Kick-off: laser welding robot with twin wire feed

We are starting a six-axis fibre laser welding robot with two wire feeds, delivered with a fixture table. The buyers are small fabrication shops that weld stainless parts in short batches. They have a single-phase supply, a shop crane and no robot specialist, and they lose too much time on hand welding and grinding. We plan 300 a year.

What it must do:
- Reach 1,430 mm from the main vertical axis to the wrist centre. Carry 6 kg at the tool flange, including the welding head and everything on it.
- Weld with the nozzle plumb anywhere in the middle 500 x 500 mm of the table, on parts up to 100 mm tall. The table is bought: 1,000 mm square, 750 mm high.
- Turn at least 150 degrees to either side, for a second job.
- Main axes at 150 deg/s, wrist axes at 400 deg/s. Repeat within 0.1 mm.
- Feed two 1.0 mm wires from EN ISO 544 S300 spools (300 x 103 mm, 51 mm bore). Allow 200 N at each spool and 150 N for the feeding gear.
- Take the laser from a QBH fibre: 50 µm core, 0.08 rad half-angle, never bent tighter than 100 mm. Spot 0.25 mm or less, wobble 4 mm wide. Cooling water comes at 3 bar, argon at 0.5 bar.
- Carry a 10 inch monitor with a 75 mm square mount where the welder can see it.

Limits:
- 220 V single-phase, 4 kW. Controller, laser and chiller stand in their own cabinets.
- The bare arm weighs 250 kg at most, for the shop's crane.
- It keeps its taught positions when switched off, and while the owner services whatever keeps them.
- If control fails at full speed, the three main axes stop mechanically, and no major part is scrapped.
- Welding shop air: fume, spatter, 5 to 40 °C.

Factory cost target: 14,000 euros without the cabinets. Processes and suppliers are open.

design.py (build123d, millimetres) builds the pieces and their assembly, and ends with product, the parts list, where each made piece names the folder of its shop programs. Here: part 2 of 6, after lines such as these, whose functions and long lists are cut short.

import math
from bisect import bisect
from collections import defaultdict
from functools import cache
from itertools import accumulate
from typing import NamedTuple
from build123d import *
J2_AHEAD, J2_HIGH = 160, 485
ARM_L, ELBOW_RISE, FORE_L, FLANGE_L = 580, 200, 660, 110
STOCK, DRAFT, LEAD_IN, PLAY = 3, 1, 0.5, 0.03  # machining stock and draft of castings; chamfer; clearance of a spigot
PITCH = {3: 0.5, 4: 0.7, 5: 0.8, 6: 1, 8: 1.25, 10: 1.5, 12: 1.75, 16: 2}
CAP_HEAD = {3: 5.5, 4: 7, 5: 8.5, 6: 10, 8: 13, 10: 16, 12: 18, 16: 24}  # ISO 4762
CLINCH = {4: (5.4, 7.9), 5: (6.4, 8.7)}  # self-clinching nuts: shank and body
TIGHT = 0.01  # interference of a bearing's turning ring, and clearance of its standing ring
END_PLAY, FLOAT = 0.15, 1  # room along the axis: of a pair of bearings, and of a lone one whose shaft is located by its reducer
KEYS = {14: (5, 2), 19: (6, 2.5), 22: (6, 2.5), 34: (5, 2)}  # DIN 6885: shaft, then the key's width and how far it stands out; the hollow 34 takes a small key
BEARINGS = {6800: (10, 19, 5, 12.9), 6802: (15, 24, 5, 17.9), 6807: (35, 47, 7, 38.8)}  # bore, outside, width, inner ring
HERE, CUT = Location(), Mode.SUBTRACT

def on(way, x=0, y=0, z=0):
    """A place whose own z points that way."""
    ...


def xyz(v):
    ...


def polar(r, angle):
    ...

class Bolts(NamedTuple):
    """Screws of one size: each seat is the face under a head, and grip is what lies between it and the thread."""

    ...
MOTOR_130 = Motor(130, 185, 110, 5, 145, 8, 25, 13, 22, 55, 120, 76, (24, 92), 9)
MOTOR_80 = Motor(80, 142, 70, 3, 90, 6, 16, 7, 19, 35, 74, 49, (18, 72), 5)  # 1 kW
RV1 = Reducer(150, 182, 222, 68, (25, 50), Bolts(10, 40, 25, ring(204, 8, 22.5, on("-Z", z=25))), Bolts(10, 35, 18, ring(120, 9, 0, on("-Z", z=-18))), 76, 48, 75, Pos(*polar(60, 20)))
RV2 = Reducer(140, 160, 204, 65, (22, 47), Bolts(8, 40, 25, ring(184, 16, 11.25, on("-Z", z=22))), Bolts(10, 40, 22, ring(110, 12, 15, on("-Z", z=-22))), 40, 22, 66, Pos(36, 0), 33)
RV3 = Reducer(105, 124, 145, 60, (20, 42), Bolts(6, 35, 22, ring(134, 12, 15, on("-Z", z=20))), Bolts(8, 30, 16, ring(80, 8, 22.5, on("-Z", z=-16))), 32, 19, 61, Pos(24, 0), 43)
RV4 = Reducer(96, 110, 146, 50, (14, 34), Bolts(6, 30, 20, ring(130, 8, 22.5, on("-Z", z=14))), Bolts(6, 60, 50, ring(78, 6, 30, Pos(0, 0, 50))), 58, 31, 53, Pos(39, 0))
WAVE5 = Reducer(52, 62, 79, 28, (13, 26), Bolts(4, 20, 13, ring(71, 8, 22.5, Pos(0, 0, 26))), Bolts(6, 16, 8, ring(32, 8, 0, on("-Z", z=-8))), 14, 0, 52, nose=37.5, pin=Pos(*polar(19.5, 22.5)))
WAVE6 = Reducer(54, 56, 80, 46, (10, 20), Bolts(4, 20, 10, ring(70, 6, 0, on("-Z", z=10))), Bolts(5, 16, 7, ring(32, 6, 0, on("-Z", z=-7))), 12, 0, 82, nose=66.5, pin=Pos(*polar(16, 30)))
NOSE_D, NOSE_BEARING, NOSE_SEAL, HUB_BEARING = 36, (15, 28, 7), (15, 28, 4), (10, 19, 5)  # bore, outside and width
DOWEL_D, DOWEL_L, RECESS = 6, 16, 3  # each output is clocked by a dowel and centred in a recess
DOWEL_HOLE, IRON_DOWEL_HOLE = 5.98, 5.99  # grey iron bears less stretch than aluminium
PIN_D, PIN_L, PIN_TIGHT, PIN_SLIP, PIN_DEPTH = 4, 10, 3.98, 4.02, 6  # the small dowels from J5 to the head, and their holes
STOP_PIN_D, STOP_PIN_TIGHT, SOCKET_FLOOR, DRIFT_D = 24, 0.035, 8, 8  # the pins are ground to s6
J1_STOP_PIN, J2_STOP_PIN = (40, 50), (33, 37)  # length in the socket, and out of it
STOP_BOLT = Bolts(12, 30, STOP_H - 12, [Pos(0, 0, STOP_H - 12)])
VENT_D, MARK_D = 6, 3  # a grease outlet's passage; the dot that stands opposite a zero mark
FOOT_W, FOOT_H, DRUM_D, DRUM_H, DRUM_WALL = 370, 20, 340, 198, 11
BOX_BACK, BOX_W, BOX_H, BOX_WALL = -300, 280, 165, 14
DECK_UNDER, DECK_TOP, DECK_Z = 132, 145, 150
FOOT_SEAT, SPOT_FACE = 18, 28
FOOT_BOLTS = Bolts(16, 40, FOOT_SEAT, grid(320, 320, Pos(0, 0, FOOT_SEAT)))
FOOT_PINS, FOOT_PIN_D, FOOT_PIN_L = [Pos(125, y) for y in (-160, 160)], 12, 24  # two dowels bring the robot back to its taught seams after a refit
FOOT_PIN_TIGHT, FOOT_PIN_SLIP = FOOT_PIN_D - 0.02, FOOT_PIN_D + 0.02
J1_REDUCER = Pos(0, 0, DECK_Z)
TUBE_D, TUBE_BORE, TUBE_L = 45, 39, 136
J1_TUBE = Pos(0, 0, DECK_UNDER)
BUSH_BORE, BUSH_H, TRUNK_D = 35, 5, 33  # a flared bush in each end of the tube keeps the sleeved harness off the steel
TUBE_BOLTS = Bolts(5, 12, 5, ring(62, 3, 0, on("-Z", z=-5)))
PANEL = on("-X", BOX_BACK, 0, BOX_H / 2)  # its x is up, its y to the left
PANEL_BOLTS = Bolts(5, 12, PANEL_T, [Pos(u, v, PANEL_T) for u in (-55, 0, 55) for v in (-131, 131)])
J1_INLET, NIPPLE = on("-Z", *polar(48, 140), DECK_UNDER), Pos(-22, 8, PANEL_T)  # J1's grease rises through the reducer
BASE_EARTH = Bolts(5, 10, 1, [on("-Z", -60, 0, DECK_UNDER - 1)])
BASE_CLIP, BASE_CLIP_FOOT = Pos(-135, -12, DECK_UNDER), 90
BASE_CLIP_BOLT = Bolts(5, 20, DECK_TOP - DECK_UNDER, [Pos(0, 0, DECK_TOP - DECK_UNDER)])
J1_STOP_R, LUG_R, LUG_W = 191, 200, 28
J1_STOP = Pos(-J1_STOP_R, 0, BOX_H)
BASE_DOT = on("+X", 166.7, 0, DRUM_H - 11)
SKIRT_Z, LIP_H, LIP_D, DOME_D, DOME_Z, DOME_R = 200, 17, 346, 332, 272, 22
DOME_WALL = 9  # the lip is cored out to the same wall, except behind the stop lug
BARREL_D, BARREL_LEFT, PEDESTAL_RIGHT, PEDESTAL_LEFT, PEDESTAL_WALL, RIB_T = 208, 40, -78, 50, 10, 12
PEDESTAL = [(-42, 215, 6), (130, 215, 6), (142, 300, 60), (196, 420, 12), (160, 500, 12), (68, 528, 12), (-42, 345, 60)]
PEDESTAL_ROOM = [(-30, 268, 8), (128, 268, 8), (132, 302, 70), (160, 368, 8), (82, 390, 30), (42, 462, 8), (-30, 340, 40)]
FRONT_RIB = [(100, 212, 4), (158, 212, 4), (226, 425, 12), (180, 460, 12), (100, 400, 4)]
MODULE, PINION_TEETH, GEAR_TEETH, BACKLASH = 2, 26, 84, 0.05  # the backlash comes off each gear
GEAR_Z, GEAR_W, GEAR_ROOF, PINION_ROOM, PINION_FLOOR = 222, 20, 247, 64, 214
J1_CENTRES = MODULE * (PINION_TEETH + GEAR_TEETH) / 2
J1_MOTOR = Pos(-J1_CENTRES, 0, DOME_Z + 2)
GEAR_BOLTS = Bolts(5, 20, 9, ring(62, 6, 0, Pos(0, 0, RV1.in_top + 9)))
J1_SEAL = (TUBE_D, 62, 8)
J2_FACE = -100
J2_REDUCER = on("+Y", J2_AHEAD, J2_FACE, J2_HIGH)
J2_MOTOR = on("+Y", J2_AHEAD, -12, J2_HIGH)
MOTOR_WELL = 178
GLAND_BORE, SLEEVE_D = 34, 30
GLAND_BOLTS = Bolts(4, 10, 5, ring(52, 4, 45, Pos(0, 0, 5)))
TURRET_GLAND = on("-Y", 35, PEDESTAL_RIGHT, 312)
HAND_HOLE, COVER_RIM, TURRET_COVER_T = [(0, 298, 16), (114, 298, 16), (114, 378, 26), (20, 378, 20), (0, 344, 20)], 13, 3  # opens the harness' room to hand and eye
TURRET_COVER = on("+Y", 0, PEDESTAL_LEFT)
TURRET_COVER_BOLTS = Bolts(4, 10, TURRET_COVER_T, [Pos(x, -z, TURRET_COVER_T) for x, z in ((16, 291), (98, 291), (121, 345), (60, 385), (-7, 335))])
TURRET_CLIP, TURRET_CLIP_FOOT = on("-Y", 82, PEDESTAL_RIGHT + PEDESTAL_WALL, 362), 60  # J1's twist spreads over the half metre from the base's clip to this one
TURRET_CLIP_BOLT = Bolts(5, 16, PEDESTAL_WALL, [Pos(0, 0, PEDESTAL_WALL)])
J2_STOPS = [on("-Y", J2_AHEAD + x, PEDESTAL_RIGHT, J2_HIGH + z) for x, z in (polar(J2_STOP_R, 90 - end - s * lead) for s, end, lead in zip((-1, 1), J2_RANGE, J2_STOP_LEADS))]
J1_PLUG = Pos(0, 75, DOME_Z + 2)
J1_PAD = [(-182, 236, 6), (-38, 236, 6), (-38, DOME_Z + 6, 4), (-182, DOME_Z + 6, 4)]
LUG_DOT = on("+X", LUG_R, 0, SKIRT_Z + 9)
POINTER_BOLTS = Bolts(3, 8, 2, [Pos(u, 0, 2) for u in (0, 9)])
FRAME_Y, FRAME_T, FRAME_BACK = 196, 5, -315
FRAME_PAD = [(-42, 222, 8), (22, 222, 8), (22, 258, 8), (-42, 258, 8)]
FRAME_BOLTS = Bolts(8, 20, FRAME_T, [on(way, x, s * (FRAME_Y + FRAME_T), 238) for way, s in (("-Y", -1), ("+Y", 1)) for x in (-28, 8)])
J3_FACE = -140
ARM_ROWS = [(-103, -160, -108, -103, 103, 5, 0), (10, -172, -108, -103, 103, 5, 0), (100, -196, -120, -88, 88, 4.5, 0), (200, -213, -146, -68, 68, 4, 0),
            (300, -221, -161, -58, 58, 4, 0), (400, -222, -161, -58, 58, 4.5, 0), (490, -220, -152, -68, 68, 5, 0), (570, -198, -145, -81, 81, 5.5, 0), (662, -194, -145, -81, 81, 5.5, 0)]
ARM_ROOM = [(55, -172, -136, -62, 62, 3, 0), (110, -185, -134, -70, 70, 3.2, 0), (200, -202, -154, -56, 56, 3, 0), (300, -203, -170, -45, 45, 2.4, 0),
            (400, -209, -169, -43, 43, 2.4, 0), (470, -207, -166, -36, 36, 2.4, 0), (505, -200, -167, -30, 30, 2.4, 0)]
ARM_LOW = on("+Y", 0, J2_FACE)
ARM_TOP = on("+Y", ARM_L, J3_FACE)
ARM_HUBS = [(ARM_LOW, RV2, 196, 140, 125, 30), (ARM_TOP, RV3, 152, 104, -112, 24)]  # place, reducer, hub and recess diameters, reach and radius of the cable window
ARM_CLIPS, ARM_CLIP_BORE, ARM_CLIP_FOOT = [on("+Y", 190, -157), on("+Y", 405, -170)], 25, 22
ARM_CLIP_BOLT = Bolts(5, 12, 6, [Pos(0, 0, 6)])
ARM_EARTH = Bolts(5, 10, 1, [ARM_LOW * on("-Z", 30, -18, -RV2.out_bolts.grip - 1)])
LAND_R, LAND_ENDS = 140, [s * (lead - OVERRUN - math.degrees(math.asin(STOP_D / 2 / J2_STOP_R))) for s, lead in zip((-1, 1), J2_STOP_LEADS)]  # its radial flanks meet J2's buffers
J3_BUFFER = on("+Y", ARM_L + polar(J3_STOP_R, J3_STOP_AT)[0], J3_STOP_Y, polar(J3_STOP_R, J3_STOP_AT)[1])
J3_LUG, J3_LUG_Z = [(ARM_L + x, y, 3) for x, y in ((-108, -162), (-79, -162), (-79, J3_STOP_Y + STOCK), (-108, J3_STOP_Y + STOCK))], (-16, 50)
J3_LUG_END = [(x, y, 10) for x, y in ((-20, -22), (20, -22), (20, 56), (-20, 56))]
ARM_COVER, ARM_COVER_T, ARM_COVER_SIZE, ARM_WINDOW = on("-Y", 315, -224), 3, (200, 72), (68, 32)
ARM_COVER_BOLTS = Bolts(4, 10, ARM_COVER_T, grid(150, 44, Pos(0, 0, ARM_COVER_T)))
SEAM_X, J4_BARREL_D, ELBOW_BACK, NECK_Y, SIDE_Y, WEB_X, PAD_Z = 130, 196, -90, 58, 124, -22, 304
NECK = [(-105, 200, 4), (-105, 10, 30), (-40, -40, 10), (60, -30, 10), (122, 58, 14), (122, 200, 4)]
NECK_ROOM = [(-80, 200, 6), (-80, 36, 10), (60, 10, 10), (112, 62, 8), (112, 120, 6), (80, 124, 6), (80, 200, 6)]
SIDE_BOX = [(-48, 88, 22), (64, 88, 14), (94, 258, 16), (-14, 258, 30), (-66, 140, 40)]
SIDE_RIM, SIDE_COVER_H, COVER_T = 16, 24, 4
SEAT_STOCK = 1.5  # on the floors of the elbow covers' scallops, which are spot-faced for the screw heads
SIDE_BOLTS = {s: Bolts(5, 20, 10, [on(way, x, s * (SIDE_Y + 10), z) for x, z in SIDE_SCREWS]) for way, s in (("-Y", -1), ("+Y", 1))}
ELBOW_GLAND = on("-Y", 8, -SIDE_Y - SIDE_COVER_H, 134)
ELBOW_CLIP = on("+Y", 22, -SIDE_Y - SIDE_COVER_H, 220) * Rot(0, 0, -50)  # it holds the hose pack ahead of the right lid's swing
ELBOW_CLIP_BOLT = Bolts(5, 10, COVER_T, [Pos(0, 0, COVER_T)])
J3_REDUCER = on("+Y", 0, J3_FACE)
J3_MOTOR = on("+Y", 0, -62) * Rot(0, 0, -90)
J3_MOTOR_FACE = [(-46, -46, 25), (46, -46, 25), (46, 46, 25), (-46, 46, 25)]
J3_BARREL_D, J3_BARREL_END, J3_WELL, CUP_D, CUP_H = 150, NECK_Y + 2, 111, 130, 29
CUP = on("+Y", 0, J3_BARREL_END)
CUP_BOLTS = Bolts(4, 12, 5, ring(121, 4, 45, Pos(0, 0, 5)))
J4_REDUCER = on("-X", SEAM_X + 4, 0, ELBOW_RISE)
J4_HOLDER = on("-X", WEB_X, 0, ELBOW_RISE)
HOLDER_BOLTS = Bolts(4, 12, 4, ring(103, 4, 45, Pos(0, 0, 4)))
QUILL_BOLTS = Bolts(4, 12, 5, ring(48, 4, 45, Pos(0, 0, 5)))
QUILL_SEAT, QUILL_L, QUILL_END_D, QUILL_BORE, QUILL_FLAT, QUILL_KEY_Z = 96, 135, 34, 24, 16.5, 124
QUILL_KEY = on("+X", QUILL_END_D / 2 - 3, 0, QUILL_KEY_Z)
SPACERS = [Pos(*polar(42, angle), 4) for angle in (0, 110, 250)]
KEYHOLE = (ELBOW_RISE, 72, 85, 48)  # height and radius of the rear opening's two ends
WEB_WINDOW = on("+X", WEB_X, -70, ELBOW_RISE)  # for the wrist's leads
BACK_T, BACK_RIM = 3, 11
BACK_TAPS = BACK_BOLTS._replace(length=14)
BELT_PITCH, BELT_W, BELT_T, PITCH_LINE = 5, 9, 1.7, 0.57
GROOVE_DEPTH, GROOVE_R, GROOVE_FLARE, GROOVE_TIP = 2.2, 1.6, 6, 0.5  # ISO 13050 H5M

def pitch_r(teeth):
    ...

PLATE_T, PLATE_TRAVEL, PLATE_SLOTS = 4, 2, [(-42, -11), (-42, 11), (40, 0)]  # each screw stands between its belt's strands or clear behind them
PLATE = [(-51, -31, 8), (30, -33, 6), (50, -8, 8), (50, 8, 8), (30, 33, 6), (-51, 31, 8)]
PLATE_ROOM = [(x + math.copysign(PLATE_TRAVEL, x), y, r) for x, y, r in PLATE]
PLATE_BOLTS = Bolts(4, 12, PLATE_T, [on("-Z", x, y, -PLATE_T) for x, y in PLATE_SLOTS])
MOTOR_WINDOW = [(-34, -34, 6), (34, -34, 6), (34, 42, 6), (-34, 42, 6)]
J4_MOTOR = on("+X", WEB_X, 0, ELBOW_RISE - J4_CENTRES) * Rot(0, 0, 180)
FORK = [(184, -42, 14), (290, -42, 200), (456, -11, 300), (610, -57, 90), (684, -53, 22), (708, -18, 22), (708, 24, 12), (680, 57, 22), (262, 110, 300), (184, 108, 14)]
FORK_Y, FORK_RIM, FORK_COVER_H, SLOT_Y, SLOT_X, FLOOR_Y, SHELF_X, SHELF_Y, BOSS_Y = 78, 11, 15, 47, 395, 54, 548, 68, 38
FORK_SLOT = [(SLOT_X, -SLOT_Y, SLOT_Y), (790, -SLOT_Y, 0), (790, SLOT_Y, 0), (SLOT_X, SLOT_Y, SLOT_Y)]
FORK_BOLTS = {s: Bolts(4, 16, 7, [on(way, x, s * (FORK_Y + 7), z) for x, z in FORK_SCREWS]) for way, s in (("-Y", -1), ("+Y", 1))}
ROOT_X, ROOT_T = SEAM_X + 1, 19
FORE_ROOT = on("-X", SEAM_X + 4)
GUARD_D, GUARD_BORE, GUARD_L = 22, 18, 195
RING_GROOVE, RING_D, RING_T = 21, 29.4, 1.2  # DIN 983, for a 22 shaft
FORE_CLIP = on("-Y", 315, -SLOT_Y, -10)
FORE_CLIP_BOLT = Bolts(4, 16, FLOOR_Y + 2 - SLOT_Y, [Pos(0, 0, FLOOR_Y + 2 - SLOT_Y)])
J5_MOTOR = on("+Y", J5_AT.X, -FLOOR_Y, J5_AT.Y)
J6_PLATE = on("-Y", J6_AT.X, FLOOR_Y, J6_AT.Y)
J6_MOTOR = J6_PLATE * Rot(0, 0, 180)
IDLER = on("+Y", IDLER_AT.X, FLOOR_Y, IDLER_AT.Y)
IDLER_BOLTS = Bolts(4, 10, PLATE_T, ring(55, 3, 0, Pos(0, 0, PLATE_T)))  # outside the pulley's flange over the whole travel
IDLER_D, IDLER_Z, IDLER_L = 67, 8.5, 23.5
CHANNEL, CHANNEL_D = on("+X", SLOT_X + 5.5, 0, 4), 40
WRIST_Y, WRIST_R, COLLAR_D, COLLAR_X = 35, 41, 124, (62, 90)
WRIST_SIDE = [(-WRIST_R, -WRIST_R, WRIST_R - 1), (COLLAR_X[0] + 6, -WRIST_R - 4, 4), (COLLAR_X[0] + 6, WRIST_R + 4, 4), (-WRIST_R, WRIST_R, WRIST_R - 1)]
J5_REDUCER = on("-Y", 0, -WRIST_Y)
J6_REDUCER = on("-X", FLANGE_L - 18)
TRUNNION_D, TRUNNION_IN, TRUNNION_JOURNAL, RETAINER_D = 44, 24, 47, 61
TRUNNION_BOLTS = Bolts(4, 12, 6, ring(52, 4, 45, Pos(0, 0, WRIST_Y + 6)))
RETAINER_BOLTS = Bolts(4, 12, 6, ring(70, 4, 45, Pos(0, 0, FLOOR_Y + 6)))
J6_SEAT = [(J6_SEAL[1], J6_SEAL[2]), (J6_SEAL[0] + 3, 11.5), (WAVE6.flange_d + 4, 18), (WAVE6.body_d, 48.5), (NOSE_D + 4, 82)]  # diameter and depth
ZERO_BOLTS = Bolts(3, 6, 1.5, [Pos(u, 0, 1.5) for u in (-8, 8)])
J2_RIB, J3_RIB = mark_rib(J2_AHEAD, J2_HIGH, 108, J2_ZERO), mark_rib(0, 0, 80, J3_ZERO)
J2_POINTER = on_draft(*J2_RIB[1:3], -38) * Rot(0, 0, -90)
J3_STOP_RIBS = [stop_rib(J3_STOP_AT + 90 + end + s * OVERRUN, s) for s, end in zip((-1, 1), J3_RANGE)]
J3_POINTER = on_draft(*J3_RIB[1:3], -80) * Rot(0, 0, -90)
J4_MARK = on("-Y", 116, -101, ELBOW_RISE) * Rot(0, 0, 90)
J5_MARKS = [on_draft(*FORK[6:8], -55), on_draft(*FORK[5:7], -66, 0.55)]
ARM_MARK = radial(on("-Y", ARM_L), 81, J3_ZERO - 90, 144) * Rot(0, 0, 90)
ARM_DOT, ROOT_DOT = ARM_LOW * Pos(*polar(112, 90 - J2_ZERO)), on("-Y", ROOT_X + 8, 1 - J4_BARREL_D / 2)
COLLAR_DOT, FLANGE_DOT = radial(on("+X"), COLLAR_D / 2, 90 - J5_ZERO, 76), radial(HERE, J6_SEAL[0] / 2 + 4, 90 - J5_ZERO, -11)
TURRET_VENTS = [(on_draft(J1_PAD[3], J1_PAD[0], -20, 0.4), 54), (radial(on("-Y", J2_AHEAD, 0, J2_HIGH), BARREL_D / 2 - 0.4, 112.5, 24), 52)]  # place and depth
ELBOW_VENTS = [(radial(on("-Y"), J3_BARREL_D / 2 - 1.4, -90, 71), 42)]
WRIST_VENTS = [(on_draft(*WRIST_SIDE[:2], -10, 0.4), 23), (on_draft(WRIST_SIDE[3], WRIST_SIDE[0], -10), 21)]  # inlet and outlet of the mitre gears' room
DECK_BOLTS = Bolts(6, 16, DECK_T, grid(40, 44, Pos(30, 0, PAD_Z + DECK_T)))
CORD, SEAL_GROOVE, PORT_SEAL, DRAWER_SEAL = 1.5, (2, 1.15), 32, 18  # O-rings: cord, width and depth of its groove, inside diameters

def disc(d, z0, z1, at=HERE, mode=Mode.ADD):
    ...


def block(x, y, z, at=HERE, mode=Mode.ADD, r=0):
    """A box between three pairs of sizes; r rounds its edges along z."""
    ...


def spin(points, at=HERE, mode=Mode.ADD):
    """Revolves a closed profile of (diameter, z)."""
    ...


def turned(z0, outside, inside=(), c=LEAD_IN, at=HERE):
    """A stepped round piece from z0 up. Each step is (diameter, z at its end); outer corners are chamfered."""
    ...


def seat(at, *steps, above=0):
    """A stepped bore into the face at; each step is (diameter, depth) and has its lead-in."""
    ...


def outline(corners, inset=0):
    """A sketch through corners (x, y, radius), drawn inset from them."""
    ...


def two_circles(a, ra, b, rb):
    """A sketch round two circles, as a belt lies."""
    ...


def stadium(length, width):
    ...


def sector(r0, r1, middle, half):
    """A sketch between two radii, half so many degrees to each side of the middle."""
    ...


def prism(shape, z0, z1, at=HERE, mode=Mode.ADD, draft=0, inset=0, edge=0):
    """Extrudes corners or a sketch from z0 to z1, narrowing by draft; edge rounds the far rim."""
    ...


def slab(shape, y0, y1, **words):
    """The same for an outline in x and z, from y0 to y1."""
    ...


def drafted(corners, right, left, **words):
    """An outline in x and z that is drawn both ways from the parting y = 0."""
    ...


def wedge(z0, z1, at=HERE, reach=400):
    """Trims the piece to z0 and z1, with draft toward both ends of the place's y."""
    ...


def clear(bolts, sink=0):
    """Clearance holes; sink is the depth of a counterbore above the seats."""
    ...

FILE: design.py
def tap(bolts, through=0):
    """Tapped holes, blind or through a wall of that thickness."""
    top, pitch = -bolts.grip, PITCH[bolts.size]
    if through:
        return disc(bolts.size, top - through, top + 0.5, bolts.seats, CUT)
    core, end = bolts.size - pitch, -bolts.length - 1.6 * pitch
    floor = end - 1.6 * pitch
    spin([(0, top), (bolts.size, top), (bolts.size, end), (core, end), (core, floor), (0, floor - 0.3 * core)], bolts.seats, CUT)


def clinch(bolts, t):
    """Holes for self-clinching nuts behind a sheet."""
    disc(CLINCH[bolts.size][0], -bolts.grip - t, -bolts.grip, bolts.seats, CUT)


def port(place, size, length):
    """The thread that a stud, plug or fitting goes into."""
    return Bolts(size, length, 0, place if isinstance(place, list) else [place])


def threads(*sets):
    """The tapped holes of a bought unit."""
    return [{"male": False, "d": b.size, "pitch": PITCH[b.size], "from": xyz((s * Pos(0, 0, -b.grip)).position), "to": xyz((s * Pos(0, 0, -b.length - 1.6 * PITCH[b.size])).position)} for b in sets for s in b.seats]


def thread(male, d, pitch, z0, z1):
    return [{"male": male, "d": d, "pitch": pitch, "from": [0, 0, z0], "to": [0, 0, z1]}]


def keyway(d, z0, z1):
    width, rise = KEYS[d]
    block((0, d / 2 + rise + 0.3), (-width / 2 - 0.01, width / 2 + 0.01), (z0, z1), mode=CUT)


def output_seat(reducer, at, hole=DOWEL_HOLE):
    """The face, centring recess and dowel hole of a link that is bolted to a reducer's output."""
    seat(at * Pos(0, 0, RECESS), (reducer.out_d, RECESS))
    drilled(hole, DOWEL_L / 2 + 1, at * reducer.dowel)


def drilled(d, depth, at):
    spin([(0, 0), (d, 0), (d, -depth), (0, -depth - 0.3 * d)], at, CUT)


def dot(at):
    drilled(MARK_D, 1.5, at)
    disc(MARK_D, 0, 1, at, CUT)


def vents(passages):
    """Plugged outlets, where the old grease leaves a gear room."""
    for at, depth in passages:
        disc(10, 0, 1, at, CUT)
        tap(port(at, 10, 10.5))
        drilled(VENT_D, depth, at)


def stop_boss(pin, at):
    """Taken out of a core, it leaves the boss round a stop pin's socket."""
    floor = -pin[0] - SOCKET_FLOOR
    spin([(0, floor), (2 * STOP_PIN_D, floor), (2.5 * STOP_PIN_D, 0), (0, 0)], at, CUT)


def stop_socket(pin, at):
    seat(at, (STOP_PIN_D, pin[0]))
    disc(DRIFT_D, -pin[0] - SOCKET_FLOOR, 0, at, CUT)


def seal_groove(inside, at, depth=SEAL_GROOVE[1]):
    """For an O-ring of that inside diameter, in the face at."""
    low, high = (inside + CORD + s * SEAL_GROOVE[0] for s in (-1, 1))
    spin([(low, 0), (low, -depth), (high, -depth), (high, 0)], at, CUT)


def strip(points, t, r):
    """The section of a bent sheet: t thick to the left of the line through points, bent to the inside radius r."""
    line = [Vector(p) for p in points]
    ways = [(q - p).normalized() for p, q in zip(line, line[1:])]
    near, far = [], []
    for p, a, b in zip(line, ways[:1] + ways, ways + ways[-1:]):
        turn, q = a.cross(b).Z, p + Vector(-a.Y - b.Y, a.X + b.X) * t / (1 + a.dot(b))
        radii = (0, 0) if abs(turn) < 1e-6 else (r + t, r) if turn > 0 else (r, r + t)
        near.append((p.X, p.Y, radii[0]))
        far.append((q.X, q.Y, radii[1]))
    return near + far[::-1]


def section(x, y0, y1, z0, z1, n, mid, slope):
    """The outline across x: n is 2 for an ellipse and 6 for nearly a square. Both halves lean in from mid by slope."""
    y, half, edges = (y0 + y1) / 2, (y1 - y0) / 2, []
    for high in (z1 - mid, z0 - mid):
        lean = min(slope * abs(high), 0.6 * half)
        turns = [k * math.pi / 400 for k in range(401)]
        rise = [abs(math.sin(t)) ** (2 / n) if 0 < k < 400 else 0 for k, t in enumerate(turns)]
        fine = [Vector(x, y + (half - lean * r) * math.copysign(abs(math.cos(t)) ** (2 / n), math.cos(t)), mid + high * r) for t, r in zip(turns, rise)]
        run = [0, *accumulate((b - a).length for a, b in zip(fine, fine[1:]))]
        spots = [(bisect(run, s := run[-1] * k / 12) - 1, s) for k in range(1, 12)]
        points = [fine[0], *(fine[i] + (fine[i + 1] - fine[i]) * ((s - run[i]) / (run[i + 1] - run[i])) for i, s in spots), fine[-1]]
        ways = [Vector(0, -lean, way * high).normalized() * (run[-1] / 12) for way in (1, -1)]
        edges.append(Edge.make_spline(points, ways, parameters=list(range(13)), scale=False))
    return Wire(edges)


def barrel_end(row, depth):
    """Rows that close an end as a barrel about y."""
    x, y0, y1, z0, z1, n, mid = row
    return [(x + depth * (1 - math.sqrt(1 - f * f)), y0, y1, z0 * f, z1 * f, n, mid) for f in (0.12, 0.2, 0.3, 0.4, 0.5, 0.6, 0.7, 0.8, 0.87, 0.93, 0.97, 0.99, 1)]


def even(rows):
    """Rows at even steps, on curves that pass through the given ones and never overshoot them."""
    steps = [math.hypot(b[0] - a[0], max(abs(v - u) for u, v in zip(a[1:5], b[1:5]))) for a, b in zip(rows, rows[1:])]
    rates = [[(v - u) / h for u, v in zip(a, b)] for a, b, h in zip(rows, rows[1:], steps)]
    slopes = [rates[0], *([2 * p * q / (p + q) if p * q > 0 else 0 for p, q in zip(a, b)] for a, b in zip(rates, rates[1:])), rates[-1]]
    out, count = [], min(max(round(sum(steps) / 15), 20), 40)
    for i in range(count):
        s, k = i * sum(steps) / (count - 1), 0
        while k < len(steps) - 1 and s > steps[k]:
            s, k = s - steps[k], k + 1
        t, h = s / steps[k], steps[k]
        out.append([(1 + 2 * t) * (1 - t) ** 2 * a + t * (1 - t) ** 2 * h * p + t * t * (3 - 2 * t) * b + t * t * (t - 1) * h * q for a, b, p, q in zip(rows[k], rows[k + 1], slopes[k], slopes[k + 1])])
    return out


def lofted(rows, barrels=False):
    """A smooth solid along x through rows (x, y0, y1, z0, z1, n, mid), drafted from z = mid."""
    if barrels:
        rows = barrel_end(rows[0], rows[0][4]) + rows[1:-1] + barrel_end(rows[-1], -rows[-1][4])[::-1]
    return Solid.make_loft([section(*row, math.tan(math.radians(1.5))) for row in even(rows)])


def flank(module, teeth, backlash, count=6, addendum=1):
    """(radius, half the tooth's angle) up an involute flank of 20 degrees."""
    r, involute = module * teeth / 2, lambda a: math.tan(a) - a
    base, root, tip = r * math.cos(math.radians(20)), r - 1.25 * module, r + addendum * module
    start = max(base, root)
    half = lambda q: (math.pi * module / 2 - backlash) / (2 * r) + involute(math.radians(20)) - involute(math.acos(base / q))
    return [(root, math.degrees(half(start)))] * (root < start) + [(q, math.degrees(half(q))) for q in (start + (tip - start) * k / (count - 1) for k in range(count))]


def tooth_gaps(teeth, z0, z1):
    """Cuts a spur gear's teeth, one of them on +x."""
    side, step = flank(MODULE, teeth, BACKLASH, addendum=1.1), 360 / teeth
    with BuildSketch() as gap:
        with BuildLine():
            down, up = ([polar(q, angle + s * a) for q, a in side] for angle, s in ((0, 1), (step, -1)))
            Spline(*down)
            ThreePointArc(down[0], polar(side[0][0], step / 2), up[0])
            Spline(*up)
            Line(up[-1], down[-1])
        make_face()
    prism(gap.sketch, z0, z1, [Rot(0, 0, k * step) for k in range(teeth)], CUT)


def groove_side(teeth):
    """One side of a belt groove on +x: the centres of its floor and of its tip's radius, and the flank's normal."""
    rim, along = tip_d(teeth) / 2, Vector(*polar(1, GROOVE_FLARE))
    floor, normal = Vector(rim - GROOVE_DEPTH + GROOVE_R, 0), along.rotate(Axis.Z, 90)
    start = floor + normal * (GROOVE_R + GROOVE_TIP)
    return floor, start + along * (math.sqrt((rim - GROOVE_TIP) ** 2 - start.dot(normal) ** 2) - start.dot(along)), normal


def belt_grooves(teeth, z0, z1):
    floor, tip, normal = groove_side(teeth)
    out = tip.normalized()
    with BuildSketch() as groove:
        with BuildLine():
            RadiusArc(floor - Vector(GROOVE_R, 0), floor + normal * GROOVE_R, GROOVE_R)
            Line(floor + normal * GROOVE_R, tip - normal * GROOVE_TIP)
            RadiusArc(tip - normal * GROOVE_TIP, tip + out * GROOVE_TIP, -GROOVE_TIP)
            Polyline(tip + out * GROOVE_TIP, tip + out * 2, (tip.X + 2, 0))
            mirror(about=Plane.XZ)
        make_face()
    prism(groove.sketch, z0, z1, [Rot(0, 0, 360 * (k + 0.5) / teeth) for k in range(teeth)], CUT)


def tip_d(teeth):
    return round(2 * (pitch_r(teeth) - PITCH_LINE), 2)


# ================================================================ cast links: each is a shell less its cores, then machined
@cache
def base_shell():
    with BuildPart() as shell:
        w = FOOT_W / 2
        foot = [p for k in range(4) for x, y, r in ((w - 70, -w, 20), (w, -w, 32), (w, 70 - w, 20), (w - 10, 90 - w, 20), (w - 10, w - 90, 20)) for p in [(*tuple(Vector(x, y).rotate(Axis.Z, 90 * k))[:2], r)]]
        prism(foot, -STOCK, FOOT_H, draft=2, edge=4)
        spin([(0, -STOCK), (DRUM_D, -STOCK), (DRUM_D - 7, DRUM_H), (0, DRUM_H)])
        back = BOX_BACK - 5
        prism([(back, -BOX_W / 2 - 3, 6), (-60, -BOX_W / 2 - 3, 6), (-60, BOX_W / 2 + 3, 6), (back, BOX_W / 2 + 3, 6)], -STOCK, BOX_H, draft=DRAFT, edge=3)
        inside, pad = DRUM_D - 2 * DRUM_WALL, RV1.out_d + 20
        spin([(0, DECK_Z + RECESS + 2), (pad, DECK_Z + RECESS + 2), (pad + 12, DECK_TOP), (inside - 14, DECK_TOP), (inside - 6, DECK_TOP + 4), (inside - 3, DRUM_H + 1), (0, DRUM_H + 1)], mode=CUT)
    return shell.part


@cache
def base_core():
    with BuildPart() as core:
        inside = DRUM_D - 2 * DRUM_WALL
        spin([(0, -40), (inside - 4, -40), (inside, -STOCK), (inside - 6, DECK_UNDER - 6), (inside - 18, DECK_UNDER), (0, DECK_UNDER)])
        y = BOX_W / 2 - BOX_WALL - 2
        with BuildPart(mode=Mode.PRIVATE) as box:
            block((BOX_BACK - 8, -125), (-y, y), (BOX_WALL, BOX_H - BOX_WALL))
            disc(DRUM_D, 0, DRUM_H, mode=CUT)
        add(box.part)
        block((-180, -80), (-y + 10, y - 10), (BOX_WALL, DECK_UNDER - 8))
        stop_boss(J1_STOP_PIN, J1_STOP)
    return core.part


def make_base():
    with BuildPart() as base:
        add(base_shell())
        add(base_core(), mode=CUT)
        block((BOX_BACK, FOOT_W), (-FOOT_W, FOOT_W), (0, DRUM_H), mode=Mode.INTERSECT)
        disc(RV1.out_d + 30, RECESS, 10, J1_REDUCER, CUT)
        output_seat(RV1, J1_REDUCER, IRON_DOWEL_HOLE)
        disc(TUBE_D, DECK_UNDER, DECK_Z, mode=CUT)
        clear(RV1.out_bolts.at(J1_REDUCER))
        clear(FOOT_BOLTS)
        disc(SPOT_FACE, 0, FOOT_H - FOOT_SEAT, FOOT_BOLTS.seats, CUT)
        disc(FOOT_PIN_SLIP, 0, FOOT_H, FOOT_PINS, CUT)
        tap(port(J1_INLET, 5, 5), through=DECK_Z - DECK_UNDER)
        tap(TUBE_BOLTS.at(J1_TUBE))
        tap(PANEL_BOLTS.at(PANEL))
        stop_socket(J1_STOP_PIN, J1_STOP)
        tap(BASE_EARTH)
        clear(BASE_CLIP_BOLT.at(BASE_CLIP))
        dot(BASE_DOT)
    return base.part


@cache
def turret_shell():
    with BuildPart() as dome:
        disc(DOME_D, SKIRT_Z - 20, DOME_Z + 10)
        split(bisect_by=Plane.XY.rotated((-DRAFT, 0, 0)).offset(DOME_Z), keep=Keep.BOTTOM)
        fillet(dome.edges().sort_by(Axis.Z)[-1], DOME_R)
        split(bisect_by=Plane.XZ, keep=Keep.BOTTOM)
        mirror(about=Plane.XZ)
    with BuildPart() as shell:
        add(dome.part)
        drafted(PEDESTAL, PEDESTAL_RIGHT, PEDESTAL_LEFT, edge=6)
        fillet(shell.edges(Select.NEW), 10)
        spin([(0, SKIRT_Z - 20), (LIP_D, SKIRT_Z - 20), (LIP_D, SKIRT_Z + LIP_H), (DOME_D - 4, SKIRT_Z + LIP_H + 6), (0, SKIRT_Z + LIP_H + 6)])
        for y, s in ((PEDESTAL_RIGHT + 1, 1), (PEDESTAL_LEFT - 1, -1)):
            slab(FRONT_RIB, y + s * RIB_T, y, draft=DRAFT, edge=3)
        drafted([(160, 185, 3), (LUG_R, 185, 3), (LUG_R, 232, 8), (160, 238, 3)], -LUG_W / 2, LUG_W / 2, edge=2.5)  # stop lug
        drafted(J1_PAD, -72, 72)
        drafted(FRAME_PAD, -FRAME_Y - STOCK, FRAME_Y + STOCK)
        drafted([(-14, 255, 3), (14, 255, 3), (14, DOME_Z + 5, 3), (-14, DOME_Z + 5, 3)], -1, 90)  # grease plug's boss
        right = J2_FACE + RV2.flange[1] - STOCK
        spin([(0, right), (BARREL_D - 2, right), (BARREL_D, 0), (BARREL_D - 1.5, BARREL_LEFT - 4), (BARREL_D - 9, BARREL_LEFT), (0, BARREL_LEFT)], on("+Y", J2_AHEAD, 0, J2_HIGH))
        drafted(J2_RIB, right, 20)
        spin([(0, right), (BARREL_D + 4, right), (BARREL_D + 8, -100), (0, -100)], on("+Y", J2_AHEAD, 0, J2_HIGH), CUT)
        spin([(0, BARREL_LEFT), (BARREL_D - 4, BARREL_LEFT), (BARREL_D + 16, 60), (0, 60)], on("+Y", J2_AHEAD, 0, J2_HIGH), CUT)
        for y0, y1 in ((-100, right), (60, BARREL_LEFT)):  # blunts the pedestal's horns beside the barrel
            slab([(0, J2_HIGH, 0), (J2_AHEAD, J2_HIGH, 0), (J2_AHEAD, 600, 0), (0, 600, 0)], y0, y1, draft=DRAFT, mode=CUT)
        wedge(SKIRT_Z - 5, 700)
    return shell.part


@cache
def turret_cores():
    with BuildPart() as rooms:
        inside, lip = DOME_D - 2 * DOME_WALL, LIP_D - 2 * DOME_WALL
        spin([(232, SKIRT_Z - 8), (lip, SKIRT_Z - 8), (lip, SKIRT_Z + LIP_H - 5), (inside, SKIRT_Z + LIP_H), (232, SKIRT_Z + LIP_H)])
        block((0, LUG_R), (-LUG_W, LUG_W), (SKIRT_Z - 8, DOME_Z), mode=CUT)
        spin([(232, SKIRT_Z - 8), (inside, SKIRT_Z - 8), (inside, DOME_Z - 30), (inside - 10, DOME_Z - 17), (inside - 32, DOME_Z - 12), (244, DOME_Z - 12), (232, DOME_Z - 18)])
        block((-200, 0), (-64, 64), (250, 300), mode=CUT)
        disc(PINION_ROOM + 18, PINION_FLOOR - 9, 300, Pos(-J1_CENTRES, 0), CUT)
        disc(RV1.body_d - 2 * STOCK, SKIRT_Z - 8, GEAR_ROOF - STOCK)
        disc(TUBE_D - 1, GEAR_ROOF - 5, DOME_Z)
        disc(PINION_ROOM, PINION_FLOOR, DOME_Z + 7, Pos(-J1_CENTRES, 0))
        slab(PEDESTAL_ROOM, PEDESTAL_RIGHT + PEDESTAL_WALL, PEDESTAL_LEFT - PEDESTAL_WALL)
        stop_boss(J2_STOP_PIN, J2_STOPS)
        spin([(0, -12), (GLAND_BORE, -12), (GLAND_BORE, 0), (GLAND_BORE - 2, 25), (0, 25)], TURRET_GLAND)
        slab(HAND_HOLE, PEDESTAL_LEFT - PEDESTAL_WALL - 2, PEDESTAL_LEFT)
        slab(HAND_HOLE, PEDESTAL_LEFT, PEDESTAL_LEFT + 25, draft=2)
    with BuildPart() as barrel:
        right, well = J2_FACE + RV2.length + 2 - STOCK, J2_MOTOR.position.Y + STOCK
        bore, pilot = RV2.body_d - 2 * STOCK, MOTOR_130.pilot - 2 * STOCK
        spin([(0, -90), (bore - 3, -90), (bore, -56), (bore, right), (pilot, right), (pilot, well), (MOTOR_WELL, well), (MOTOR_WELL, BARREL_LEFT), (MOTOR_WELL - 4, 75), (0, 75)], on("+Y", J2_AHEAD, 0, J2_HIGH))
    return rooms.part, barrel.part


def make_turret():
    with BuildPart() as turret:
        add(turret_shell())
        add(turret_cores(), mode=CUT)
        block((-300, 300), (-FRAME_Y, FRAME_Y), (SKIRT_Z, 700), mode=Mode.INTERSECT)
        roof = GEAR_ROOF - SKIRT_Z
        seat(on("-Z", z=SKIRT_Z), (RV1.body_d, roof), (J1_SEAL[1], roof + J1_SEAL[2]), (TUBE_D + 5, DOME_Z - SKIRT_Z))
        tap(RV1.case_bolts.at(J1_REDUCER))
        block((-80, 66.5), (-80, 80), (0, 10), J1_MOTOR, CUT)
        seat(J1_MOTOR, (MOTOR_130.pilot, MOTOR_130.pilot_h + 1))
        tap(MOTOR_130.bolts.at(J1_MOTOR))
        disc(22, 0, 10, J1_PLUG, CUT)
        tap(port(J1_PLUG, 10, 10), through=DOME_Z + 2 - GEAR_ROOF)
        face = J2_REDUCER * on("-Z", z=RV2.flange[1])
        disc(BARREL_D + 3, 0, 10, face, CUT)
        seat(face, (RV2.body_d, RV2.length + 2 - RV2.flange[1]))
        tap(RV2.case_bolts.at(J2_REDUCER))
        disc(MOTOR_WELL - 2, 0, 10, J2_MOTOR, CUT)
        seat(J2_MOTOR, (MOTOR_130.pilot, 30))
        tap(MOTOR_130.bolts.at(J2_MOTOR))
        tap(GLAND_BOLTS.at(TURRET_GLAND), through=PEDESTAL_WALL)
        stop_socket(J2_STOP_PIN, J2_STOPS)
        clear(TURRET_CLIP_BOLT.at(TURRET_CLIP))
        tap(TURRET_COVER_BOLTS.at(TURRET_COVER), through=PEDESTAL_WALL)
        tap(FRAME_BOLTS)
        tap(POINTER_BOLTS.at(J2_POINTER))
        vents(TURRET_VENTS)
        dot(LUG_DOT)
    return turret.part

@cache
def arm_shell():
    with BuildPart() as shell:
        add(lofted(ARM_ROWS, barrels=True))
        for place, _, hub_d, *_ in ARM_HUBS:
            with BuildPart(mode=Mode.PRIVATE) as hub:
                spin([(0, -24), (hub_d - 24, -24), (hub_d, -12), (hub_d, 10), (0, 10)], place)
                wedge(-100, RECESS + 4, place)
            add(hub.part)
        with BuildPart(mode=Mode.PRIVATE) as pad:  # for J3's zero plate
            prism([(-19, -11, 6), (19, -11, 6), (19, 11, 6), (-19, 11, 6)], -8, 0, ARM_MARK, draft=31)
            wedge(-100, RECESS + 3, ARM_TOP)
        add(pad.part)
        with BuildPart(mode=Mode.PRIVATE) as land:
            prism(sector(80, LAND_R, sum(LAND_ENDS) / 2, (LAND_ENDS[1] - LAND_ENDS[0]) / 2), -50, 2, ARM_LOW)
            wedge(-42, 0.4, ARM_LOW)
        add(land.part)
        for z in J3_LUG_Z:
            prism(J3_LUG, 0, z, draft=DRAFT)
        with BuildPart(mode=Mode.PRIVATE) as rim:  # for the cover
            prism(stadium(*ARM_COVER_SIZE), -22, 4, ARM_COVER)
            wedge(-100, STOCK, ARM_COVER)
        add(rim.part)
    return shell.part


@cache
def arm_core():
    with BuildPart() as core:
        add(lofted(ARM_ROOM))
        spin([(0, 0), (18, 0), (26, 14), (0, 14)], ARM_CLIPS, CUT)
        for place, reducer, _, recess_d, reach, r in ARM_HUBS:
            floor = -reducer.out_bolts.grip - 2
            with BuildPart(mode=Mode.PRIVATE) as window:
                prism(two_circles((0, 0), recess_d / 2, (reach, 0), r), -150, floor - 22, place)
                disc(recess_d, floor - 23, floor, place)
                wedge(-135, 50, place)
            add(window.part)
        with BuildPart(mode=Mode.PRIVATE) as window:
            prism(stadium(*ARM_WINDOW), -25, 20, ARM_COVER)
            wedge(-100, 18, ARM_COVER)
        add(window.part)
    return core.part


def make_lower_arm():
    with BuildPart() as arm:
        add(arm_shell())
        add(arm_core(), mode=CUT)
        for place, reducer, hub_d, recess_d, *_ in ARM_HUBS:
            grip = reducer.out_bolts.grip
            disc(hub_d + 4, RECESS, 12, place, CUT)
            disc(recess_d - 2, -grip - 4, -grip, place, CUT)
            output_seat(reducer, place)
            clear(reducer.out_bolts.at(place))
            tap(port(place, 10, 10), through=grip)  # grease plug
        clear(ARM_CLIP_BOLT.at(*ARM_CLIPS), sink=10)
        prism(J3_LUG_END, 0, STOCK + 1, J3_BUFFER, CUT)
        prism(stadium(*ARM_COVER_SIZE), 0, STOCK + 1, ARM_COVER, CUT)
        for bolts in (STOP_BOLT.at(J3_BUFFER), ARM_COVER_BOLTS.at(ARM_COVER), ARM_EARTH, ZERO_BOLTS.at(ARM_MARK)):
            tap(bolts)
        dot(ARM_DOT)
    return arm.part


def keyhole(rim=0):
    top, r_top, low, r_low = KEYHOLE
    return two_circles((top, 0), r_top + rim, (low, 0), r_low + rim)


@cache
def elbow_shell():
    with BuildPart() as shell:
        axis = on("+X", 0, 0, ELBOW_RISE)
        spin([(0, -105), (168, -105), (170, -45), (J4_BARREL_D - 6, -20), (J4_BARREL_D, 100), (J4_BARREL_D, 145), (0, 145)], axis)
        drafted(NECK, -NECK_Y, NECK_Y, edge=3)
        prism(keyhole(BACK_RIM + 1), -105, WEB_X, on("+X"))
        drafted(SIDE_BOX, -SIDE_Y - STOCK, SIDE_Y + STOCK)
        right = J3_FACE + RV3.flange[1] - STOCK
        spin([(0, right), (J3_BARREL_D - 4, right), (J3_BARREL_D, 0), (J3_BARREL_D - 3, 15), (CUP_D, J3_BARREL_END + STOCK), (0, J3_BARREL_END + STOCK)], on("+Y"))
        for rib in (J3_RIB, *J3_STOP_RIBS):
            drafted(rib, right, 1)
        drafted([(-5, 280, 3), (112, 280, 3), (112, PAD_Z + STOCK, 3), (-5, PAD_Z + STOCK, 3)], -34, 34)  # feeder pad
        slab([(105, ELBOW_RISE - 17, 4), (127, ELBOW_RISE - 17, 4), (127, ELBOW_RISE + 17, 4), (105, ELBOW_RISE + 17, 4)], -90, J4_MARK.position.Y, draft=3)
        wedge(ELBOW_BACK - 4, SEAM_X + 4, on("+X"))
    return shell.part


@cache
def elbow_core():
    with BuildPart() as core:
        axis, wall = on("+X", 0, 0, ELBOW_RISE), SEAM_X + 4 - RV4.length - 2
        shoulder = SEAM_X + 4 - RV4.flange[1] + STOCK
        bore, mouth = RV4.body_d - 2 * STOCK, RV4.flange_d + 4 - 2 * STOCK
        spin([(0, -80), (150, -80), (152, -40), (172, -14), (176, wall - 8), (160, wall), (bore, wall), (bore, shoulder), (mouth, shoulder), (mouth, 175), (0, 175)], axis)
        slab(NECK_ROOM, -NECK_Y + 8, NECK_Y - 8)
        for s in (-1, 1):
            slab(SIDE_BOX, s * 40, s * (SIDE_Y + 30), inset=SIDE_RIM - 2, draft=DRAFT)
        prism(keyhole(), -130, WEB_X - 1, on("+X"))
        block((WEB_X - STOCK, WEB_X + 12), (-100, 100), (47, 300), mode=CUT)
        disc(86, WEB_X - 5, WEB_X + 14, axis)
        prism(MOTOR_WINDOW, -5, 14, J4_MOTOR)
        disc(32, -5, 14, WEB_WINDOW)
        floor, well = J3_FACE + RV3.length + 2 - STOCK, J3_MOTOR.position.Y + STOCK
        bore, pilot = RV3.body_d - 2 * STOCK, MOTOR_80.pilot - 2 * STOCK
        spin([(0, -130), (bore - 3, -130), (bore, -101), (bore, floor), (pilot, floor), (pilot, well), (J3_WELL, well), (J3_WELL, J3_BARREL_END + STOCK), (J3_WELL - 3, 92), (0, 92)], on("+Y"))
        block((WEB_X - STOCK, WEB_X + 12), (-12, 12), (47, 57), mode=CUT)
        wedge(ELBOW_BACK - 34, SEAM_X + 36, on("+X"))
    return core.part


def make_elbow_housing():
    with BuildPart() as elbow:
        add(elbow_shell())
        add(elbow_core(), mode=CUT)
        block((ELBOW_BACK, SEAM_X), (-SIDE_Y, SIDE_Y), (-100, PAD_Z), mode=Mode.INTERSECT)
        face = J3_REDUCER * on("-Z", z=RV3.flange[1])
        disc(J3_BARREL_D + 14, 0, 10, face, CUT)
        seat(face, (RV3.body_d, RV3.length + 2 - RV3.flange[1]))
        tap(RV3.case_bolts.at(J3_REDUCER))
        disc(CUP_D + 4, 0, 10, CUP, CUT)
        prism(J3_MOTOR_FACE, 0, 10, J3_MOTOR, CUT)
        disc(MOTOR_80.pilot, -20, 0, J3_MOTOR, CUT)
        tap(MOTOR_80.bolts.at(J3_MOTOR))
        seat(on("+X", SEAM_X, 0, ELBOW_RISE), (RV4.flange_d + 4, RV4.flange[1] - 4), (RV4.body_d, RV4.length))
        tap(RV4.case_bolts.at(J4_REDUCER))
        disc(116, 0, 10, J4_HOLDER, CUT)
        prism(PLATE, -10, 0, J4_MOTOR, CUT, inset=-3)
        seat(J4_HOLDER, (92, 14))
        tap(HOLDER_BOLTS.at(J4_HOLDER), through=12)
        tap(PLATE_BOLTS.at(J4_MOTOR), through=12)
        for bolts in (*SIDE_BOLTS.values(), BACK_TAPS, DECK_BOLTS, CUP_BOLTS.at(CUP), POINTER_BOLTS.at(J3_POINTER), ZERO_BOLTS.at(J4_MARK)):
            tap(bolts)
        vents(ELBOW_VENTS)
    return elbow.part


@cache
def forearm_shell():
    with BuildPart() as shell:
        drafted(FORK, -FORK_Y - STOCK, FORK_Y + STOCK)
        prism(FORK_SLOT, -130, 160, mode=CUT)
        fillet(shell.edges(Select.NEW), 6)
        for way in ("-Y", "+Y"):
            spin([(0, BOSS_Y), (96, BOSS_Y), (100, BOSS_Y + 2), (102, SLOT_Y + 1), (0, SLOT_Y + 1)], on(way, FORE_L))
        spin([(0, ROOT_X - 10), (J4_BARREL_D - 2, ROOT_X - 10), (J4_BARREL_D - 2, ROOT_X + ROOT_T), (176, 160), (124, 200), (60, 250), (0, 250)], on("+X"))
        wedge(ROOT_X - 4, 800, on("+X"))
        shelf = [(SHELF_X, -150, 0), (800, -150, 0), (800, 150, 0), (SHELF_X, 150, 0)]
        for s in (-1, 1):
            with BuildPart(mode=Mode.PRIVATE) as pocket:
                slab(FORK, s * (FORK_Y + STOCK + 1), s * (FLOOR_Y + 2), inset=FORK_RIM + 1, draft=1.5)
                slab(shelf, s * 50, s * SHELF_Y, draft=25, mode=CUT)
            add(pocket.part, mode=CUT)
    return shell.part


@cache
def forearm_cores():
    wrist = Pos(FORE_L, 0, 0)
    with BuildPart() as reliefs:  # the wrist's collar swings through these toward both ends of J5
        collar = [(0, COLLAR_X[0] - 6), (COLLAR_D - 20, COLLAR_X[0] - 6), (COLLAR_D + 4, COLLAR_X[0] + 3), (COLLAR_D + 4, 135), (0, 135)]
        with BuildSketch(Plane(wrist * Rot(0, -121, 0))):
            Polygon(*[(x, s * (d / 2 + 0.2)) for s in (-1, 1) for d, x in collar[1:-1][::s]], align=None)
        revolve(axis=Axis(wrist.position, (0, 1, 0)), revolution_arc=242)
        spin(collar, [wrist * Rot(0, angle, 0) * on("+X") for angle in (-121, 121)])
    with BuildPart() as room:
        slab(FORK, -SLOT_Y, SLOT_Y, inset=7)
        block((100, 408), (-100, 100), (-100, 200), mode=Mode.INTERSECT)
        disc(2 * SLOT_Y + 14, -100, 200, Pos(SLOT_X + SLOT_Y, 0), CUT)
        spin([(0, 100), (GUARD_D - 8, 100), (GUARD_D - 4, 104), (GUARD_D - 4, ROOT_X + ROOT_T), (156, ROOT_X + ROOT_T + 2), (156, 160), (106, 197), (44, 244), (0, 244)], on("+X"))
        for motor in (J5_MOTOR, J6_MOTOR):
            prism(MOTOR_WINDOW, 9, -40, motor, draft=DRAFT)
            spin([(0, -1), (66, -1), (58, 3), (0, 3)], motor * Pos(0, 0, FLOOR_Y + SLOT_Y))  # room for the encoder's cap
        disc(CHANNEL_D, -20, 20, CHANNEL)
    with BuildPart() as bore:
        spin([(0, -100), (52, -100), (55, -60), (55, 60), (52, 100), (0, 100)], on("+Y", FORE_L))
    return reliefs.part, room.part, bore.part


def make_forearm():
    with BuildPart() as fore:
        add(forearm_shell())
        add(forearm_cores(), mode=CUT)
        disc(J4_BARREL_D, RECESS, 12, FORE_ROOT, CUT)
        for s in (-1, 1):
            block((FORK[0][0] - 2, 800), (s * FORK_Y, s * 90), (-100, 150), mode=CUT)
        output_seat(RV4, FORE_ROOT)
        disc(RING_D + 2.4, -RING_T - 0.1, 0, FORE_ROOT, CUT)
        seat(FORE_ROOT * Pos(0, 0, -RING_T - 0.1), (GUARD_D - 0.08, 18.4))
        clear(FORE_CLIP_BOLT.at(FORE_CLIP))
        dot(ROOT_DOT)
        tap(RV4.out_bolts.at(FORE_ROOT), through=18)
        for plate in (J5_MOTOR, J6_PLATE):
            prism(PLATE_ROOM, -3, 0, plate, CUT, inset=-0.5)
            tap(PLATE_BOLTS.at(plate), through=FLOOR_Y - SLOT_Y)
        disc(IDLER_D + 2 * PLATE_TRAVEL, 0, 3, IDLER, CUT)
        tap(IDLER_BOLTS.at(IDLER), through=FLOOR_Y - SLOT_Y)
        wrist = Pos(FORE_L, 0, 0)
        seat(on("-Y", FORE_L, -SHELF_Y), (WAVE5.flange_d, SHELF_Y - WRIST_Y - WAVE5.flange[0]), (WAVE5.body_d + 1, SHELF_Y - WRIST_Y), above=10)
        tap(WAVE5.case_bolts.at(wrist * J5_REDUCER), through=10)
        seat(on("+Y", FORE_L, SHELF_Y), (79, SHELF_Y - FLOOR_Y), (RETAINER_D, SHELF_Y - WRIST_Y), above=10)
        tap(RETAINER_BOLTS.at(on("+Y", FORE_L)))
        for bolts in (*FORK_BOLTS.values(), ZERO_BOLTS.at(*J5_MARKS)):
            tap(bolts)
    return fore.part


@cache
def wrist_shell():
    with BuildPart() as shell:
        drafted(WRIST_SIDE, -WRIST_Y - 2, WRIST_Y + 2)
        spin([(0, 52), (68, 52), (COLLAR_D - 14, COLLAR_X[0]), (COLLAR_D, COLLAR_X[0] + 6), (COLLAR_D, 100), (0, 100)], on("+X"))
        wedge(-100, COLLAR_X[1] + STOCK, on("+X"))
    return shell.part


@cache
def wrist_core():
    with BuildPart() as core:
        spin([(0, -WRIST_Y + 10), (TRUNNION_D - 4, -WRIST_Y + 10), (TRUNNION_D - 4, WRIST_Y + 2), (TRUNNION_D - 6, 60), (0, 60)], on("+Y"))
        spin([(0, 10), (NOSE_D - 1, 10), (NOSE_D, 43), (WAVE6.body_d - 4, 44), (WAVE6.body_d - 4, 74), (WAVE6.flange_d, 75), (WAVE6.flange_d, 115), (0, 120)], on("+X"))
    return core.part


def make_wrist_housing():
    with BuildPart() as wrist:
        add(wrist_shell())
        add(wrist_core(), mode=CUT)
        block((COLLAR_X[1], 120), (-70, 70), (-70, 70), mode=CUT)
        for s in (-1, 1):
            block((-50, 50), (s * WRIST_Y, s * 45), (-50, 50), mode=CUT)
        seat(on("+X", COLLAR_X[1]), *J6_SEAT)
        tap(WAVE6.case_bolts.at(J6_REDUCER))
        seat(on("+Y", 0, WRIST_Y), (TRUNNION_D, 2 * WRIST_Y - WAVE5.out_bolts.grip))
        tap(TRUNNION_BOLTS.at(on("+Y")))
        seat(J5_REDUCER, (20, WAVE5.out_bolts.grip))
        clear(WAVE5.out_bolts.at(J5_REDUCER))
        disc(PIN_TIGHT, -WAVE5.out_bolts.grip, 0, J5_REDUCER * WAVE5.pin, CUT)
        vents(WRIST_VENTS)
        dot(COLLAR_DOT)
    return wrist.part


# ================================================================ cast covers; the fork's and the elbow's side covers are drawn in place on their link, the motor cup with its rim at z = 0
def cover_shell(corners, s, y, height, bevel, rim, bolts, stock=0):
    """A dished cover for the side s of a link, with a scallop for each screw; stock is left on its floor."""
    with BuildPart() as shell:
        slab(corners, s * (y - 2), s * (y + height - bevel), draft=2, inset=1.5)
        slab(corners, s * (y + height - bevel), s * (y + height), draft=40, inset=1.5 + (height - bevel + 2) * math.tan(math.radians(2)))
        slab(corners, s * (y - 2), s * (y + height - COVER_T), draft=8, inset=rim, mode=CUT)
        edge, r = outline(corners).wire(), CAP_HEAD[bolts.size] / 2 + 2
        for spot in (Vector(seat.position.X, seat.position.Z) for seat in bolts.seats):
            slab(two_circles(spot, r, 2 * edge.closest_points(spot)[0] - spot, r + 3), s * (y + height), s * (y + bolts.grip + stock), draft=4, mode=CUT)
    return shell.part


def fork_cover_shell(s):
    return cover_shell(FORK, s, FORK_Y, FORK_COVER_H, 8, FORK_RIM + 3, FORK_BOLTS[s])


def side_cover_shell(s):
    return cover_shell(SIDE_BOX, s, SIDE_Y, SIDE_COVER_H, 9, SIDE_RIM + 1, SIDE_BOLTS[s], SEAT_STOCK)


def fork_cover(s):
    with BuildPart() as cover:
        add(fork_cover_shell(s))
        block((0, 800), (0, s * FORK_Y), (-100, 150), mode=CUT)
        clear(FORK_BOLTS[s])
    return cover.part


def make_right_fork_cover():
    return fork_cover(-1)


def make_left_fork_cover():
    return fork_cover(1)


def side_cover(s):
    with BuildPart() as cover:
        add(side_cover_shell(s))
        block((-100, 150), (0, s * SIDE_Y), (0, 300), mode=CUT)
        clear(SIDE_BOLTS[s], sink=SEAT_STOCK)
        if s < 0:
            disc(GLAND_BORE, -COVER_T - 1, 0, ELBOW_GLAND, CUT)
            tap(GLAND_BOLTS.at(ELBOW_GLAND), through=COVER_T)
            clear(ELBOW_CLIP_BOLT.at(ELBOW_CLIP))
    return cover.part


def make_right_elbow_cover():
    return side_cover(-1)


def make_left_elbow_cover():
    return side_cover(1)


@cache
def cup_shell():
    with BuildPart() as shell:
        spin([(104, -2), (CUP_D, -2), (CUP_D - 1, 5), (111, 5), (109, CUP_H - 10), (102, CUP_H - 4), (88, CUP_H), (0, CUP_H), (0, CUP_H - 4), (86, CUP_H - 4), (96, CUP_H - 7), (101, CUP_H - 12)])
    return shell.part


def make_motor_cup():
    with BuildPart() as cup:
        add(cup_shell())
        disc(J3_BARREL_D, -3, 0, mode=CUT)
        clear(CUP_BOLTS)
    return cup.part


# ================================================================ turned pieces
def make_j1_pinion():
    with BuildPart() as pinion:
        turned(0, [(MODULE * (PINION_TEETH + 2), GEAR_W + 3), (40, 40)], [(MOTOR_130.shaft, 40)])
        tooth_gaps(PINION_TEETH, 0, GEAR_W + 3)
        keyway(MOTOR_130.shaft, 0, 40)
        disc(6, 0, 21, on("+Y", z=32), CUT)
    return pinion.part


def make_centre_gear():
    with BuildPart() as gear:
        turned(0, [(MODULE * (GEAR_TEETH + 2), GEAR_W)], [(RV1.in_d, RECESS), (RV1.bore, RECESS + GEAR_BOLTS.grip), (RV1.in_d + 2, GEAR_W)])
        tooth_gaps(GEAR_TEETH, 0, GEAR_W)
        clear(GEAR_BOLTS.at(Pos(0, 0, RECESS - RV1.in_top)))
    return gear.part


def make_j1_tube():
    with BuildPart() as tube:
        turned(-5, [(75, 0), (TUBE_D - PLAY, TUBE_L)], [(TUBE_BORE, TUBE_L)], c=1)
        clear(TUBE_BOLTS)
    return tube.part


def make_tube_bush():
    with BuildPart() as bush:
        turned(-10, [(TUBE_BORE + 0.08, 0), (TUBE_D - 1, BUSH_H)], [(BUSH_BORE, BUSH_H)], c=0)
        fillet(bush.edges().group_by(Axis.Z)[-1].sort_by(SortBy.RADIUS)[0], BUSH_H - 1)
        chamfer(bush.edges().group_by(Axis.Z)[0], LEAD_IN)
    return bush.part


def make_stop_pin(pin):
    with BuildPart() as stop:
        turned(-pin[0], [(STOP_PIN_D + STOP_PIN_TIGHT, pin[1])], c=1)
    return stop.part


def make_j4_quill():
    d, _, width, _ = BEARINGS[6807]
    with BuildPart() as quill:
        turned(-2, [(RV4.in_d + 6, 5), (d + 3.5, QUILL_SEAT), (d + TIGHT, QUILL_SEAT + width - 0.5), (QUILL_END_D - PLAY, QUILL_L)], [(RV4.in_d, 0), (QUILL_BORE, QUILL_L)])
        clear(QUILL_BOLTS)
        prism(key_outline(QUILL_END_D), 0, 6, QUILL_KEY, CUT)
        block((-9, 9), (QUILL_FLAT, d), (QUILL_L - 22, QUILL_L), mode=CUT)  # flat for the pulley's set screw
    return quill.part


def make_j4_bearing_holder():
    _, outside, _, inner = BEARINGS[6807]
    with BuildPart() as holder:
        turned(-7, [(92 - PLAY, 0), (113, 4)], [(outside + TIGHT, FLOAT), (inner + 4, 4)])
        clear(HOLDER_BOLTS)
        tap(port(SPACERS, 4, 8), through=11)
    return holder.part


def make_cable_guard():
    with BuildPart() as guard:
        turned(-14, [(GUARD_D, GUARD_L)], [(GUARD_BORE, GUARD_L)])
        spin([(RING_GROOVE, -RING_T - 0.1), (GUARD_D, -RING_T - 0.1), (GUARD_D, 0), (RING_GROOVE, 0)], mode=CUT)
    return guard.part
